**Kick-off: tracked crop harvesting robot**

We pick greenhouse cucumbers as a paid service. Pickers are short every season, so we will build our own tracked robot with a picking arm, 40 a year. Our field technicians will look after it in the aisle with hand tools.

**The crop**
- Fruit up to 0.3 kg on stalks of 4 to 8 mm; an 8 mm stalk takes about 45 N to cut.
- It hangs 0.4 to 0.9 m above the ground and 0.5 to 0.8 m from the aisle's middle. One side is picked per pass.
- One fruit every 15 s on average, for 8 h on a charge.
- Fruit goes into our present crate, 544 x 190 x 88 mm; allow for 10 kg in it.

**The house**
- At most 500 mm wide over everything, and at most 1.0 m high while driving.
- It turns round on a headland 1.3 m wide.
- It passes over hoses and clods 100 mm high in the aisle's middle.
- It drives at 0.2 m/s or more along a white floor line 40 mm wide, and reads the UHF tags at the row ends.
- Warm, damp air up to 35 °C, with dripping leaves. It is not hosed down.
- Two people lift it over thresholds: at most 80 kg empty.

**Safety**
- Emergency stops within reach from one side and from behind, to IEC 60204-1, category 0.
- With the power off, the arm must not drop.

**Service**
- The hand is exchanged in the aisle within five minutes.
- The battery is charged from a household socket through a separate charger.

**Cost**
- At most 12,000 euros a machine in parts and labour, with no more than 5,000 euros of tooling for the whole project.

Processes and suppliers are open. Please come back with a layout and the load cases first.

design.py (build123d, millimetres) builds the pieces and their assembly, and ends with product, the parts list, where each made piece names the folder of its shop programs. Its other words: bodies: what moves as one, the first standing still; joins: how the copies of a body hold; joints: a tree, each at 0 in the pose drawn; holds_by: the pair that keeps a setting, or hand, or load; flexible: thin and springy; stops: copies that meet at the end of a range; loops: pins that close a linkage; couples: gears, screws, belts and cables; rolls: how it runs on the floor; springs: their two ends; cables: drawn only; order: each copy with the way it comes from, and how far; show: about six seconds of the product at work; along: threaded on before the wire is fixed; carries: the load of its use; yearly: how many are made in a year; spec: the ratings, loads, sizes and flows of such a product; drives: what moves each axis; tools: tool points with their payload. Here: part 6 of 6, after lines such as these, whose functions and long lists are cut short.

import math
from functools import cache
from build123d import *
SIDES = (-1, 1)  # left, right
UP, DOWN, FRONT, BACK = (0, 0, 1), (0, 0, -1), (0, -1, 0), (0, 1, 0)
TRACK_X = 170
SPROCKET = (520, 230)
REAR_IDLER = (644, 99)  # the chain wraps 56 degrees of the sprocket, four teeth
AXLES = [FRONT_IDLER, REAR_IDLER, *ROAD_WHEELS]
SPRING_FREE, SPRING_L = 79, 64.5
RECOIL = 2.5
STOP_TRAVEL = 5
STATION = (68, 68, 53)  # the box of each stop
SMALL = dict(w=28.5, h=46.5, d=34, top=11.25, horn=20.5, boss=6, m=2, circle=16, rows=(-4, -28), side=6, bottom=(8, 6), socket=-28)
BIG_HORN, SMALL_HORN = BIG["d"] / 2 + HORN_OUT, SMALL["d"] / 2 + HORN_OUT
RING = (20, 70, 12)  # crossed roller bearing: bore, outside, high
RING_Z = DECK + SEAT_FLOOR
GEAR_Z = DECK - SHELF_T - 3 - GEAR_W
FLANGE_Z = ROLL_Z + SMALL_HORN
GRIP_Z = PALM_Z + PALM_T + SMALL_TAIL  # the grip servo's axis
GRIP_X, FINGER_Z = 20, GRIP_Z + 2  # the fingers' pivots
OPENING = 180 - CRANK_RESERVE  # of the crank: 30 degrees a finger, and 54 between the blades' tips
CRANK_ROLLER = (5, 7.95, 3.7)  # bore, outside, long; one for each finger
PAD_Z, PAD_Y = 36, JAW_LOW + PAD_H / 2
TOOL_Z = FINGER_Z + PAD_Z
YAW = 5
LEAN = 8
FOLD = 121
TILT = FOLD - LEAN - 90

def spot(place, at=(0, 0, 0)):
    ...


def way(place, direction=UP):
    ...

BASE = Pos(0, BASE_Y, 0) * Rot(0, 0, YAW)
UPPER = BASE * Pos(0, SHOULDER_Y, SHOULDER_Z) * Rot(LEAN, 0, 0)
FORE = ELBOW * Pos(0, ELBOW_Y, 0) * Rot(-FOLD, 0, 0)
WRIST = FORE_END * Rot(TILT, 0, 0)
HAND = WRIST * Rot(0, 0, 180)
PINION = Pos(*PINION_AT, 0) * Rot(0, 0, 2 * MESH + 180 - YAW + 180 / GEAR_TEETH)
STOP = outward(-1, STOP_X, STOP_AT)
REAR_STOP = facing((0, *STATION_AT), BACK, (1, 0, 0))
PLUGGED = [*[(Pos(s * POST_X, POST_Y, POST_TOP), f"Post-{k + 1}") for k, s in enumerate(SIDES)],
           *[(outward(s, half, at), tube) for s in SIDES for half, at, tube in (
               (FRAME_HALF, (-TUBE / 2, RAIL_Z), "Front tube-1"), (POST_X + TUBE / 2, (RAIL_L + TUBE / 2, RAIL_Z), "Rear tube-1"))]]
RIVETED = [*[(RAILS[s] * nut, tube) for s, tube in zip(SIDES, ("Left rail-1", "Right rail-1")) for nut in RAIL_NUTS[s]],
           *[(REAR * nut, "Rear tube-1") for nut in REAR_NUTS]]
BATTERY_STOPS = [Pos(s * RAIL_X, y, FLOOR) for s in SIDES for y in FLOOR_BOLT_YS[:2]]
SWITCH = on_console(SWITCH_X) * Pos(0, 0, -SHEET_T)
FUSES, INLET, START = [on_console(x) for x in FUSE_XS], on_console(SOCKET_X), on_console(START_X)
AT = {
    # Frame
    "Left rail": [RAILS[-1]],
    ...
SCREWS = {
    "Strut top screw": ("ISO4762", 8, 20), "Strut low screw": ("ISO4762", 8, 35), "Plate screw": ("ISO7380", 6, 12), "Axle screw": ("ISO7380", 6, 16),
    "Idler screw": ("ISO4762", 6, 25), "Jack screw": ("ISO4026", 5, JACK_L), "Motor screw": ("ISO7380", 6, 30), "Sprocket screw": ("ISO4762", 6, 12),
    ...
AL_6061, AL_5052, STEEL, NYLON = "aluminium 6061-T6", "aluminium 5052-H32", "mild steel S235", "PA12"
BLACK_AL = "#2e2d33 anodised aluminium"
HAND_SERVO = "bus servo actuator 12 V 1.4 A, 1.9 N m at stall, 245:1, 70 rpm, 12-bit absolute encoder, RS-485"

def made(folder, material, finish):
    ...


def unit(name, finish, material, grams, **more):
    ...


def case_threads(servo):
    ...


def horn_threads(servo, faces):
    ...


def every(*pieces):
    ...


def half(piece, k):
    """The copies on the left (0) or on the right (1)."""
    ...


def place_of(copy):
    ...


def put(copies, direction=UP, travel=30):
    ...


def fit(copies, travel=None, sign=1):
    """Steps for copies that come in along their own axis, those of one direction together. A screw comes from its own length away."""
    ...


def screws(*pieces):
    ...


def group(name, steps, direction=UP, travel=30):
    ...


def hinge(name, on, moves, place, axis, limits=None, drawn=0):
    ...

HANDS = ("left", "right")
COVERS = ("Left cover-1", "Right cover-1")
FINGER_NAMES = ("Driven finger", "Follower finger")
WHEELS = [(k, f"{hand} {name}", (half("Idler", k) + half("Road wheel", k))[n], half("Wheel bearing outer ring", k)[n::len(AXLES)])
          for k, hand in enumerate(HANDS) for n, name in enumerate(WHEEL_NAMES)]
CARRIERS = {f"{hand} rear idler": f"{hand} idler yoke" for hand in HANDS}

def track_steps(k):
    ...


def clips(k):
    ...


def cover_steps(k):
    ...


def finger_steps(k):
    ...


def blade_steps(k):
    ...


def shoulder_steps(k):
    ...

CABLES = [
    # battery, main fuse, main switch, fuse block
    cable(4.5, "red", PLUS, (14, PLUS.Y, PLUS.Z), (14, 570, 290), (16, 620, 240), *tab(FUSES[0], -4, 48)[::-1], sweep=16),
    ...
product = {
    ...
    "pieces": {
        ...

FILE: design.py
        "Hand servo case": unit(HAND_SERVO, "#2e2d33 plastic", "PA6", 58, threads=case_threads(SMALL)),
        "Hand servo horn": unit(HAND_SERVO, "aluminium", "aluminium", 7, threads=horn_threads(SMALL, (1,))),
        "Clevis": made("clevis", STEEL, "blackened steel"),
        "Clevis nut": {"bought": "CLINCH M3"},
        "Bridge": made("bridge", AL_6061, "aluminium"),
        "Cuff": made("cuff", AL_6061, "#4a4352 anodised aluminium"),
        "Cuff washer": {"bought": "ISO7089 M4"},
        "Upper tube": made("upper_tube", "aluminium 6063-T6", "aluminium"),
        "Cuff core": made("cuff_core", NYLON, "#3d3846 plastic"),
        "Cuff nut": {"bought": "ISO10511 M4"},
        "Elbow bracket": made("elbow_bracket", AL_6061, BLACK_AL),
        "Upper arm nut": {"bought": "ISO10511 M4"},
        "Tube cap": made("tube_cap", NYLON, "white plastic"),
        "Elbow fork": made("elbow_fork", AL_5052, BLACK_AL),
        "Forearm socket": made("forearm_socket", NYLON, "#3d3846 plastic"),
        "Socket insert": {"bought": "INSERT M3x6"},
        "Forearm tube": made("forearm_tube", "aluminium 6063-T6", "aluminium"),
        "Forearm core": made("forearm_core", NYLON, "#3d3846 plastic"),
        "Forearm nut": {"bought": "ISO10511 M3"},
        "Wrist fitting": made("wrist_fitting", NYLON, "#3d3846 plastic"),
        "Wrist fork": made("wrist_fork", AL_5052, BLACK_AL),
        "Wrist bracket": made("wrist_bracket", AL_5052, BLACK_AL),
        "Wrist bracket nut": {"bought": "CLINCH M3"},
        "Tool flange": made("tool_flange", AL_6061, "aluminium"),
        "Tool dowel": {"bought": "ISO2338 3x8"},
        "Palm": made("palm", NYLON, "#3d3846 plastic"),
        "Crank": made("crank", "stainless steel 303", "stainless steel"),
        "Crank roller": made("crank_roller", "brass C360", "brass"),
        "Driven finger": made("driven_finger", AL_6061, "aluminium"),
        "Follower finger": made("follower_finger", AL_6061, "aluminium"),
        "Finger bush": made("finger_bush", "brass C360", "brass"),
        "Finger shaft": made("finger_shaft", "stainless steel 303", "stainless steel"),
        "Shaft washer": {"bought": "ISO7089 M4"},
        "Wave washer": {"bought": "DIN137 M4", "flexible": True},
        "Shaft nut": {"bought": "ISO10511 M4"},
        "Pad": made("pad", "foam", "dark grey foam"),
        "Blade": made("blade", "stainless steel 420", "ground steel"),
        **{name: {"bought": f"{standard} {'' if standard == 'TAPPING' else 'M'}{size}x{length}", "finish": "stainless steel"}
           for name, (standard, size, length) in SCREWS.items()},
    },
    "bodies": {
        "frame": every("Left rail", "Right rail"),
        **{f"{hand} sprocket": [copy for piece in ("Sprocket", "Drive shaft", "Key", "Circlip", "Sprocket cap", "Sprocket washer", "Sprocket screw",
                                                   "Gearmotor output", "Drive bearing inner ring") for copy in half(piece, k)]
           for k, hand in enumerate(HANDS)},
        **{f"{hand} idler yoke": [*[copy for piece in ("Idler slider", "Slider screw", "Spring screw") for copy in half(piece, k)],
                                  *[copy for piece in ("Axle", "Axle sleeve", "Wheel bearing inner ring") for copy in half(piece, k)[1::len(AXLES)]]]
           for k, hand in enumerate(HANDS)},
        **{body: [copy, *rings] for k, body, copy, rings in WHEELS},
        "pinion": every("Pinion", "Pinion screw", "Pinion bearing outer ring", "Large servo horn"),
        "turntable": every("Turntable", "Turntable screw", "Base bearing inner ring", "Spindle gear", "Spindle screw", "Servo foot", "Foot screw",
                           "Cable sleeve", "Shoulder servo screw", "Tie plate", "Tie plate screw", "Arm hub", "Arm hub screw") + every("Large servo case")[1:3],
        "upper arm": every("Clevis", "Clevis nut", "Clevis screw", "Bridge", "Bridge screw", "Cuff", "Cuff washer", "Cuff screw", "Upper tube", "Cuff core",
                           "Cuff pin screw", "Cuff nut", "Elbow bracket", "Elbow servo screw", "Gusset screw", "Elbow pin screw", "Upper arm nut", "Tube cap")
        + every("Large servo horn and idler")[:2] + ["Large servo case-4"],
        "forearm": every("Elbow fork", "Fork screw", "Forearm socket", "Socket insert", "Socket screw", "Forearm tube", "Forearm core", "Forearm screw",
                         "Forearm nut", "Wrist fitting", "Wrist servo screw") + ["Large servo horn and idler-3", "Small servo case-1"],
        "wrist": every("Wrist fork", "Wrist horn screw", "Wrist bracket", "Wrist bracket nut", "Wrist bracket screw", "Roll servo screw",
                       "Small servo horn and idler") + ["Hand servo case-1"],
        "hand": every("Tool flange", "Flange screw", "Tool dowel", "Palm", "Palm screw", "Grip servo screw", "Finger bush", "Hand servo horn")
        + ["Small servo case-2"],
        "crank": every("Crank", "Crank screw", "Crank roller", "Roller screw", "Small servo horn"),  # the rollers turn freely on its pin
        **{name.lower(): every(name) + [copy for piece in ("Finger shaft", "Shaft washer", "Wave washer", "Shaft nut", "Pad", "Blade", "Blade screw")
                                        for copy in half(piece, k)] for k, name in enumerate(FINGER_NAMES)},
        "stop button": every("Side stop head"),
        "rear stop button": every("Rear stop head"),
        "start button": every("Start button"),
        "switch key": every("Main switch key"),
    },
    # Screws that go into metal have medium thread locker; the others have lock nuts, or cut their own thread.
    "joins": [
        # the frame is MIG welded, then powder coated
        *[[rail, tube, "weld"] for k, rail in enumerate(("Left rail-1", "Right rail-1"))
          for tube in ("Front tube-1", "Rear tube-1", "Bearer-2", "Tie-1", f"Pivot lug-{k + 1}")],
        *[[f"Post-{k}", tube, "weld"] for k in (1, 2) for tube in ("Tie-1", "Top tie-1", "Hoop-1", f"Strut lug-{k}")],
        *[["Pivot tube-1", lug, "weld"] for lug in every("Pivot lug")], ["Bearer-1", "Front tube-1", "weld"], ["Hoop-1", "Rear tube-1", "weld"],
        *[[nut, tube, "stake"] for nut, (place, tube) in zip(every("Rivet nut"), RIVETED)],
        *[[copy, tube, "press"] for copy, (place, tube) in zip(every("Tube plug"), PLUGGED)],
        *[[ring, copy, "press"] for k, body, copy, rings in WHEELS for ring in rings],  # all ball bearings are sealed, 2RS
        *[[ring, f"Drive shaft-{k + 1}", "press"] for k in (0, 1) for ring in half("Drive bearing inner ring", k)],
        *[[f"Shaft seal-{k}", f"Drive housing-{k}", "press"] for k in (1, 2)],
        *[[f"Circlip-{k}", f"Drive shaft-{k}", "snap"] for k in (1, 2)],
        *[[f"Track blocks-{k}", f"Chain-{k}", "glue"] for k in (1, 2)],  # vulcanised onto the links by the chain's maker
        # clinch nuts are pressed in; the inserts are pressed in hot
        *[[nut, COVERS[k], "press"] for k in (0, 1) for nut in half("Cover nut", k) + half("Side hatch nut", k)],
        *[[nut, f"Inner plate-{k + 1}", "press"] for k in (0, 1) for nut in half("Plate nut", k)],
        *[[nut, f"Clevis-{k + 1}", "press"] for k in (0, 1) for nut in half("Clevis nut", k)],
        *[[nut, "Floor-1", "press"] for nut in every("Floor nut")], *[[nut, "Servo hanger-1", "press"] for nut in every("Hanger nut")],
        *[[nut, "Console-1", "press"] for nut in every("Hatch nut")], *[[nut, "Stop bracket-1", "press"] for nut in every("Stop bracket nut")],
        *[[nut, "Wrist bracket-1", "press"] for nut in every("Wrist bracket nut")], *[[insert, "Forearm socket-1", "press"] for insert in every("Socket insert")],
        *[[bush, "Palm-1", "press"] for bush in every("Finger bush")], *[[f"Finger shaft-{k + 1}", f"{name}-1", "press"] for k, name in enumerate(FINGER_NAMES)],
        ["Pinion bearing outer ring-1", "Pinion-1", "press"], ["Pinion pin-1", "Deck-1", "press"], *[[dowel, "Mast-1", "press"] for dowel in every("Mast dowel")],
        ["Terminal boot-1", "Battery-1", "press"],
        *[[clip, COVERS[k], "glue"] for k in (0, 1) for clip in clips(k)],
        ["Cushion-1", "Battery strap-1", "glue"], ["Cable sleeve-1", "Servo foot-1", "glue"], ["Tool dowel-1", "Tool flange-1", "press"],
        ["Pad-1", "Driven finger-1", "glue"], ["Pad-2", "Follower finger-1", "glue"], ["Crate-1", "Tray-1", "rests"],
    ],
    "joints": [
        *[hinge(f"{hand} track", "frame", f"{hand} sprocket", Pos(s * TRACK_X, *SPROCKET), (1, 0, 0)) for hand, s in zip(HANDS, SIDES)],
        *[{"name": f"{hand} recoil", "type": "slide", "on": "frame", "moves": f"{hand} idler yoke", "at": (s * TRACK_X, *REAR_IDLER), "axis": FRONT,
           "range": [0, RECOIL]} for hand, s in zip(HANDS, SIDES)],  # the chain holds it against its springs
        *[hinge(body, CARRIERS.get(body, "frame"), body, Pos(place_of(copy).position), (1, 0, 0)) for k, body, copy, rings in WHEELS],
        # within these ranges the controller keeps the arm clear of the camera head and the crate
        hinge("base", "frame", "turntable", BASE * Pos(0, 0, RING_Z + RING[2] / 2), UP, (-170, 170), YAW),
        hinge("base pinion", "frame", "pinion", PINION * Pos(0, 0, GEAR_Z), UP),
        hinge("shoulder", "turntable", "upper arm", UPPER, (1, 0, 0), (-90, 90), LEAN),
        hinge("elbow", "upper arm", "forearm", FORE, (-1, 0, 0), (0, 160), FOLD),
        hinge("wrist pitch", "forearm", "wrist", WRIST, (1, 0, 0), (-110, 110), TILT),
        hinge("tool roll", "wrist", "hand", HAND * Pos(0, 0, FLANGE_Z), UP, (-90, 90)),
        hinge("grip", "hand", "crank", HAND * Pos(0, SMALL_HORN, GRIP_Z), FRONT, (0, OPENING)),
        *[hinge(joint, "hand", name.lower(), HAND * Pos(s * GRIP_X, SMALL_HORN, FINGER_Z), (0, s, 0))
          for s, joint, name in zip(SIDES, ("first finger", "second finger"), FINGER_NAMES)],
        {"name": "emergency stop", "type": "slide", "on": "frame", "moves": "stop button", "at": spot(STOP, (0, 0, STATION[2] + 39)), "axis": way(STOP, DOWN),
         "range": [0, STOP_TRAVEL], "holds_by": ["Side stop head-1", "Side stop box-1"]},
        {"name": "rear emergency stop", "type": "slide", "on": "frame", "moves": "rear stop button", "at": spot(REAR_STOP, (0, 0, STATION[2] + 39)),
         "axis": FRONT, "range": [0, STOP_TRAVEL], "holds_by": ["Rear stop head-1", "Rear stop box-1"]},
        {"name": "start", "type": "slide", "on": "frame", "moves": "start button", "at": START.position, "axis": FRONT, "range": [0, 2.5], "holds_by": "hand"},
        {**hinge("main switch", "frame", "switch key", SWITCH, UP, (0, 90)), "holds_by": ["Main switch key-1", "Main switch body-1"]},
    ],
    "stops": [{"joint": f"{hand} recoil", "at": RECOIL, "between": [half("Idler slider", k)[1], f"Outer plate-{k + 1}"]} for k, hand in enumerate(HANDS)],
    "springs": [{"copy": copy, "from": ["frame", spot(place_of(copy), (0, 0, SPRING_L))], "to": [f"{hand} idler yoke", place_of(copy).position]}
                for k, hand in enumerate(HANDS) for copy in half("Idler spring", k)],
    "couples": [
        *[{"follows": body, "drive": f"{HANDS[k]} track", "between": [f"Sprocket-{k + 1}", copy], "belt": f"Chain-{k + 1}"} for k, body, copy, rings in WHEELS],
        {"follows": "base pinion", "drive": "base", "ratio": -1, "between": ["Pinion-1", "Spindle gear-1"]},
    ],
    "loops": [{"between": [name.lower(), "crank"], "type": "slot", "at": spot(roller, (0, 0, CRANK_ROLLER[2] / 2)), "axis": way(roller),
               "along": way(HAND, (1, 0, 0))} for name, roller in zip(FINGER_NAMES, AT["Crank roller"])],
    "drives": [
        *[{"joint": f"{hand} track", "by": [f"Gearmotor case-{k + 1}", f"Gearmotor output-{k + 1}"], "rated": 15, "peak": 25, "speed": 250, "brake": True}
          for k, hand in enumerate(HANDS)],
        # A servo is rated at a fifth of its stall torque, which it bears without end. A large one has 0.04 N m of brake on its motor, 10 N m at its horn.
        # Of a 12 s pick the arm moves 3 s empty and 3 s with the fruit, and stands 6 s on its brakes with the motors off. With 0.3 kg at 0.85 m in every pick that is
        # 2.4 N m rms at the elbow and 4.4 at the shoulder, and at full reach 2.5 and 5.7. Both are over their ratings, so the controller rests the arm longer
        # when a servo reads 65 deg C.
        {"joint": "base", "by": ["Large servo case-1", "Large servo horn-1"], "rated": 2.1, "peak": 9, "speed": 90, "brake": True},
        {"joint": "shoulder", "by": ["Large servo case-2", "Large servo horn and idler-1"], "rated": 4.2, "peak": 20, "speed": 60, "brake": True},
        {"joint": "elbow", "by": ["Large servo case-4", "Large servo horn and idler-3"], "rated": 2.1, "peak": 10, "speed": 90, "brake": True},
        {"joint": "wrist pitch", "by": ["Small servo case-1", "Small servo horn and idler-1"], "rated": 0.82, "peak": 4, "speed": 120},
        {"joint": "tool roll", "by": ["Hand servo case-1", "Hand servo horn-1"], "rated": 0.38, "peak": 1.9, "speed": 180},
        # at the crank; a cut takes a third of the peak torque for a third of a second, and the shut jaws under a quarter of the rating
        {"joint": "grip", "by": ["Small servo case-2", "Small servo horn-1"], "rated": 0.82, "peak": 4, "speed": 200},
    ],
    "rolls": {"along": FRONT, "wheels": [["left road wheel 1", "Road wheel-1"], ["right road wheel 1", "Road wheel-5"]], "driven_by": "left road wheel 1"},
    "tools": [{"on": "Palm-1", "at": spot(HAND, (0, PAD_Y, TOOL_Z)), "payload_kg": 0.3}],
    "carries": [{"on": ["Crate-1"], "newtons": 100}],
    "cables": CABLES,
    "order": [
        # weldment
        put(every("Left rail", "Right rail")), put("Front tube-1", FRONT), put("Rear tube-1", BACK), put(every("Bearer")), put("Tie-1", DOWN),
        put(every("Pivot lug"), DOWN), put("Pivot tube-1", DOWN),
        put("Post-1", (-1, 0, 0)), put("Post-2", (1, 0, 0)), put("Top tie-1", UP, 100), put(every("Strut lug"), FRONT), put("Hoop-1", UP, 90),
        *fit(every("Tube plug"), 10), *fit(every("Rivet nut"), 12),
        # body
        *group("floor", [put("Floor-1"), *fit(every("Floor nut"), 5)], UP, 230), put(every("Stop bush")[:len(BATTERY_STOPS)]),
        *screws("Floor screw", "Battery stop screw"),
        put("Track driver-1"), *screws("Floor unit screw"),
        put("Battery-1", UP, 210), *fit(["Terminal boot-1"], 12),
        *group("strap", [put("Battery strap-1"), put("Cushion-1", DOWN)], UP, 210), *screws("Strap screw"),
        *group("left cover", cover_steps(0), UP, 230), *group("right cover", cover_steps(1), UP, 230), *screws("Cover screw"),
        # shelves
        *group("tag reader", [put("Belly plate-1"), put("Tag reader-1"), *screws("Reader screw")], DOWN), *screws("Belly screw"),
        *group("line sensor", [put("Sensor hood-1"), *group("line camera", [put("Line sensor board-1"), *fit(["Line lens-1"], 10), *screws("Lens screw")], DOWN, 45),
                               *screws("Sensor screw", "Hood tie screw")], FRONT), *screws("Hood screw"),
        *group("mast", [put("Mast-1"), *fit(every("Mast dowel"), 8)]), *screws("Mast foot screw"),
        *group("low shelf", [put("Low shelf-1"), put("Low grommet-1", UP, 10)], UP, 10), put(every("Low pillar", "Board standoff"), UP, 15),
        put("Controller board-1", UP, 10), *screws("Board screw"),
        *group("middle shelf", [put("Middle shelf-1"), put(every("Shelf grommet")[:-1], UP, 10)], UP, 10), put(every("High pillar"), UP, 15),
        put(every("Converter", "Fuse block", "Bus hub", "Contactor", "Brake relay")), *screws("Unit screw"),
        *group("base joint", [
            put("Deck-1"), put("Pinion pin-1", DOWN, 10), put(every("Shelf grommet")[-1], UP, 10), put("Bearing seat-1", UP, 10),
            put(every("Base bearing outer ring", "Base bearing inner ring"), UP, 15),
            *screws("Base bearing screw"),
            put("Spindle gear-1", DOWN, 35), *screws("Spindle screw"),
            *group("base drive", [put(["Large servo case-1", "Large servo horn-1"]),
                                  *group("pinion", [put("Pinion-1"), put(every("Pinion bearing outer ring", "Pinion bearing inner ring"), UP, 8)], UP, 5),
                                  *screws("Pinion screw"),
                                  *group("hanger", [put("Servo hanger-1"), *fit(every("Hanger nut"), 5)], (1, 0, 0)), *screws("Base servo screw")], DOWN),
            *screws("Hanger screw"), put("Turntable-1", UP, 10), *screws("Turntable screw")], UP, 100),
        *screws("Deck screw"), put("Corner stay-1", (-1, 0, 0)), put("Corner stay-2", (1, 0, 0)), *screws("Stay top screw", "Stay foot screw"),
        # tracks, after the stays, whose foot screws they cover
        put("Pivot shaft-1", (1, 0, 0), 330), *fit(every("Pivot sleeve")[::2], 140),
        *[step for k, hand in enumerate(HANDS) for step in group(f"{hand} track unit", track_steps(k), (SIDES[k], 0, 0), 140)],
        *fit(every("Pivot washer"), 25), *fit(every("Pivot nut"), 25),
        put(every("Strut tube", "Strut rod"), (0, -0.7, 0.7), 60), put(every("Strut spacer"), FRONT), put(every("Strut nut"), BACK),
        *screws("Strut top screw", "Strut low screw"),
        # console, hatch, lid, rack and camera head
        *group("console", [put("Console-1"), *fit(every("Hatch nut"), 5), put("Grommet-1", UP, 8),
                           *fit(["Main switch body-1", "Main switch key-1"], 40, -1), *fit(["Main switch nut-1"], 40),
                           *fit(every("Fuse holder", "Charge socket"), 55), *fit(every("Start button body", "Start button"), 40),
                           *fit(every("Fuse holder nut", "Charge socket nut", "Start button nut"), 50), *fit(["Charge socket cap-1"], 10)], UP, 100),
        *screws("Console screw"), put("Hatch-1"), *screws("Hatch screw"),
        *group("lid", [put("Lid-1"), put("Computer-1", DOWN), *screws("Computer screw")], UP, 100), *screws("Lid screw"),
        *group("rack", [put("Left rack rail-1"), *fit(every("Rack tie"), 30), put("Right rack rail-1", (1, 0, 0)), *screws("Rack tie screw"),
                        put(every("Stop plate spacer"), (-1, 0, 0), 10),
                        *group("side stop", [put("Stop plate-1"), *fit(every("Side stop box", "Side stop head"), 10), *screws("Side stop screw")],
                               (-1, 0, 0), 20),
                        *screws("Stop plate screw")]),
        put(every("Rack spacer")),
        *group("tray", [put("Tray-1"), *group("rear stop", [put("Stop bracket-1"), *fit(every("Stop bracket nut"), 5),
                                                            *fit(every("Rear stop box", "Rear stop head"), 10), *screws("Rear stop screw")], DOWN, 10),
                        *screws("Stop bracket screw")], UP, 110),
        put(every("Stop bush")[len(BATTERY_STOPS):]), *screws("Rack screw", "Crate stop screw"),
        *group("camera head", [put("Head plate-1"), put("Camera rest-1"), put("Depth camera-1"), *screws("Camera screw"),
                               *group("lamps", [put("Lamp visor-1"), *fit(every("Lamp"), 15), {"put": every("Lamp nut"), "path": [(-12, 0, 0), (0, 0, 30)]}],
                                      DOWN, 10), *screws("Visor screw")]), *screws("Mast top screw"),
        # arm
        *group("shoulder", [put("Servo foot-1"), put("Cable sleeve-1", UP, 60), *group("left shoulder", shoulder_steps(0)),
                            *group("right shoulder", shoulder_steps(1)), *screws("Shoulder servo screw"),
                            *fit(["Tie plate-1"], 5, -1), *screws("Tie plate screw")], UP, 60), *screws("Foot screw"),
        put("Arm hub-1"), *screws("Arm hub screw"),
        put("Bridge-1", way(UPPER), 20), *screws("Bridge screw"),
        *group("upper tube", [put("Upper tube-1"), put("Cuff core-1", way(UPPER, DOWN), 55), put("Cuff-1", way(UPPER, BACK), 20),
                              put("Cuff-2", way(UPPER, FRONT), 20),
                              *fit(every("Cuff nut"), 10), *screws("Cuff pin screw"), put("Tube cap-1", way(UPPER), 35)], way(UPPER), 10),
        *fit(every("Cuff washer"), 5), *screws("Cuff screw"),
        *group("elbow", [put(["Large servo case-4", "Large servo horn and idler-3"]), put("Elbow bracket-1", way(UPPER, FRONT), 40),
                         *screws("Elbow servo screw", "Gusset screw")], way(UPPER, BACK)),
        *screws("Elbow pin screw"), *fit(every("Upper arm nut"), 12),
        *group("elbow fork", [put("Forearm socket-1"), *fit(every("Socket insert"), 8), put("Elbow fork-1", way(FORE, DOWN), 10),
                              *screws("Socket screw")], way(FORE), 50),
        *screws("Fork screw"),
        *group("forearm tube", [put("Forearm tube-1"), *fit(every("Forearm core"), 45, -1)], way(FORE), 50), put("Wrist fitting-1", way(FORE), 50),
        *screws("Forearm screw"), *fit(every("Forearm nut"), 8),
        put(["Small servo case-1", "Small servo horn and idler-1"], way(FORE), 45), *screws("Wrist servo screw"),
        *group("wrist fork", [put("Wrist bracket-1"), *fit(every("Wrist bracket nut"), 5), put("Wrist fork-1", way(WRIST, DOWN), 10),
                              *screws("Wrist bracket screw")], way(WRIST), 35), *screws("Wrist horn screw"),
        put(["Hand servo case-1", "Hand servo horn-1"], way(WRIST), 35), *screws("Roll servo screw"),
        # hand
        *group("tool flange", [put("Tool flange-1"), *fit(["Tool dowel-1"], 8)], way(HAND), 10), *screws("Flange screw"),
        *group("hand", [
            put("Palm-1"), *fit(every("Finger bush"), 10), put(["Small servo case-2", "Small servo horn-1"], way(HAND), 50), *screws("Grip servo screw"),
            *fit(["Crank-1"], 5), *screws("Crank screw"), *fit(["Crank roller-1"], 10), *fit(["Crank roller-2"], 10), *screws("Roller screw"),
            *finger_steps(0), *finger_steps(1), *blade_steps(0), *blade_steps(1),
            *fit(every("Shaft washer"), 12), *fit(every("Wave washer"), 12), *fit(every("Shaft nut"), 12)], way(HAND), 10),
        *screws("Palm screw"), put("Crate-1"),
    ],
    "show": [
        {"move": {"left track": 540, "right track": 540}, "seconds": 1.2, "steady": True},
        {"move": {"base": -95, "shoulder": 10, "elbow": 15, "wrist pitch": 2, "grip": OPENING}, "seconds": 1.3},
        {"move": {"shoulder": -40, "elbow": -40, "wrist pitch": 0, "tool roll": 25}, "seconds": 1},
        {"move": {"grip": 0}, "seconds": 0.8},
        {"move": {"base": -YAW, "shoulder": 0, "elbow": -10, "wrist pitch": -98, "tool roll": 85}, "seconds": 1.6},
        {"move": {"grip": OPENING}, "seconds": 0.8},
        {"move": {"base": 0, "elbow": 0, "wrist pitch": 0, "tool roll": 0, "grip": 0}, "seconds": 0.8},
    ],
    "spec": {"grams": 65000, "size": [None, 910, None], "volts": 25.6, "watts": 100, "run_hours": 8,
             "work": [{"drive": "grip", "by": "motor", "out": "first finger", "travel": 30, "newtons": 2 * 45 * PAD_Z, "rated": 4000}]},
}
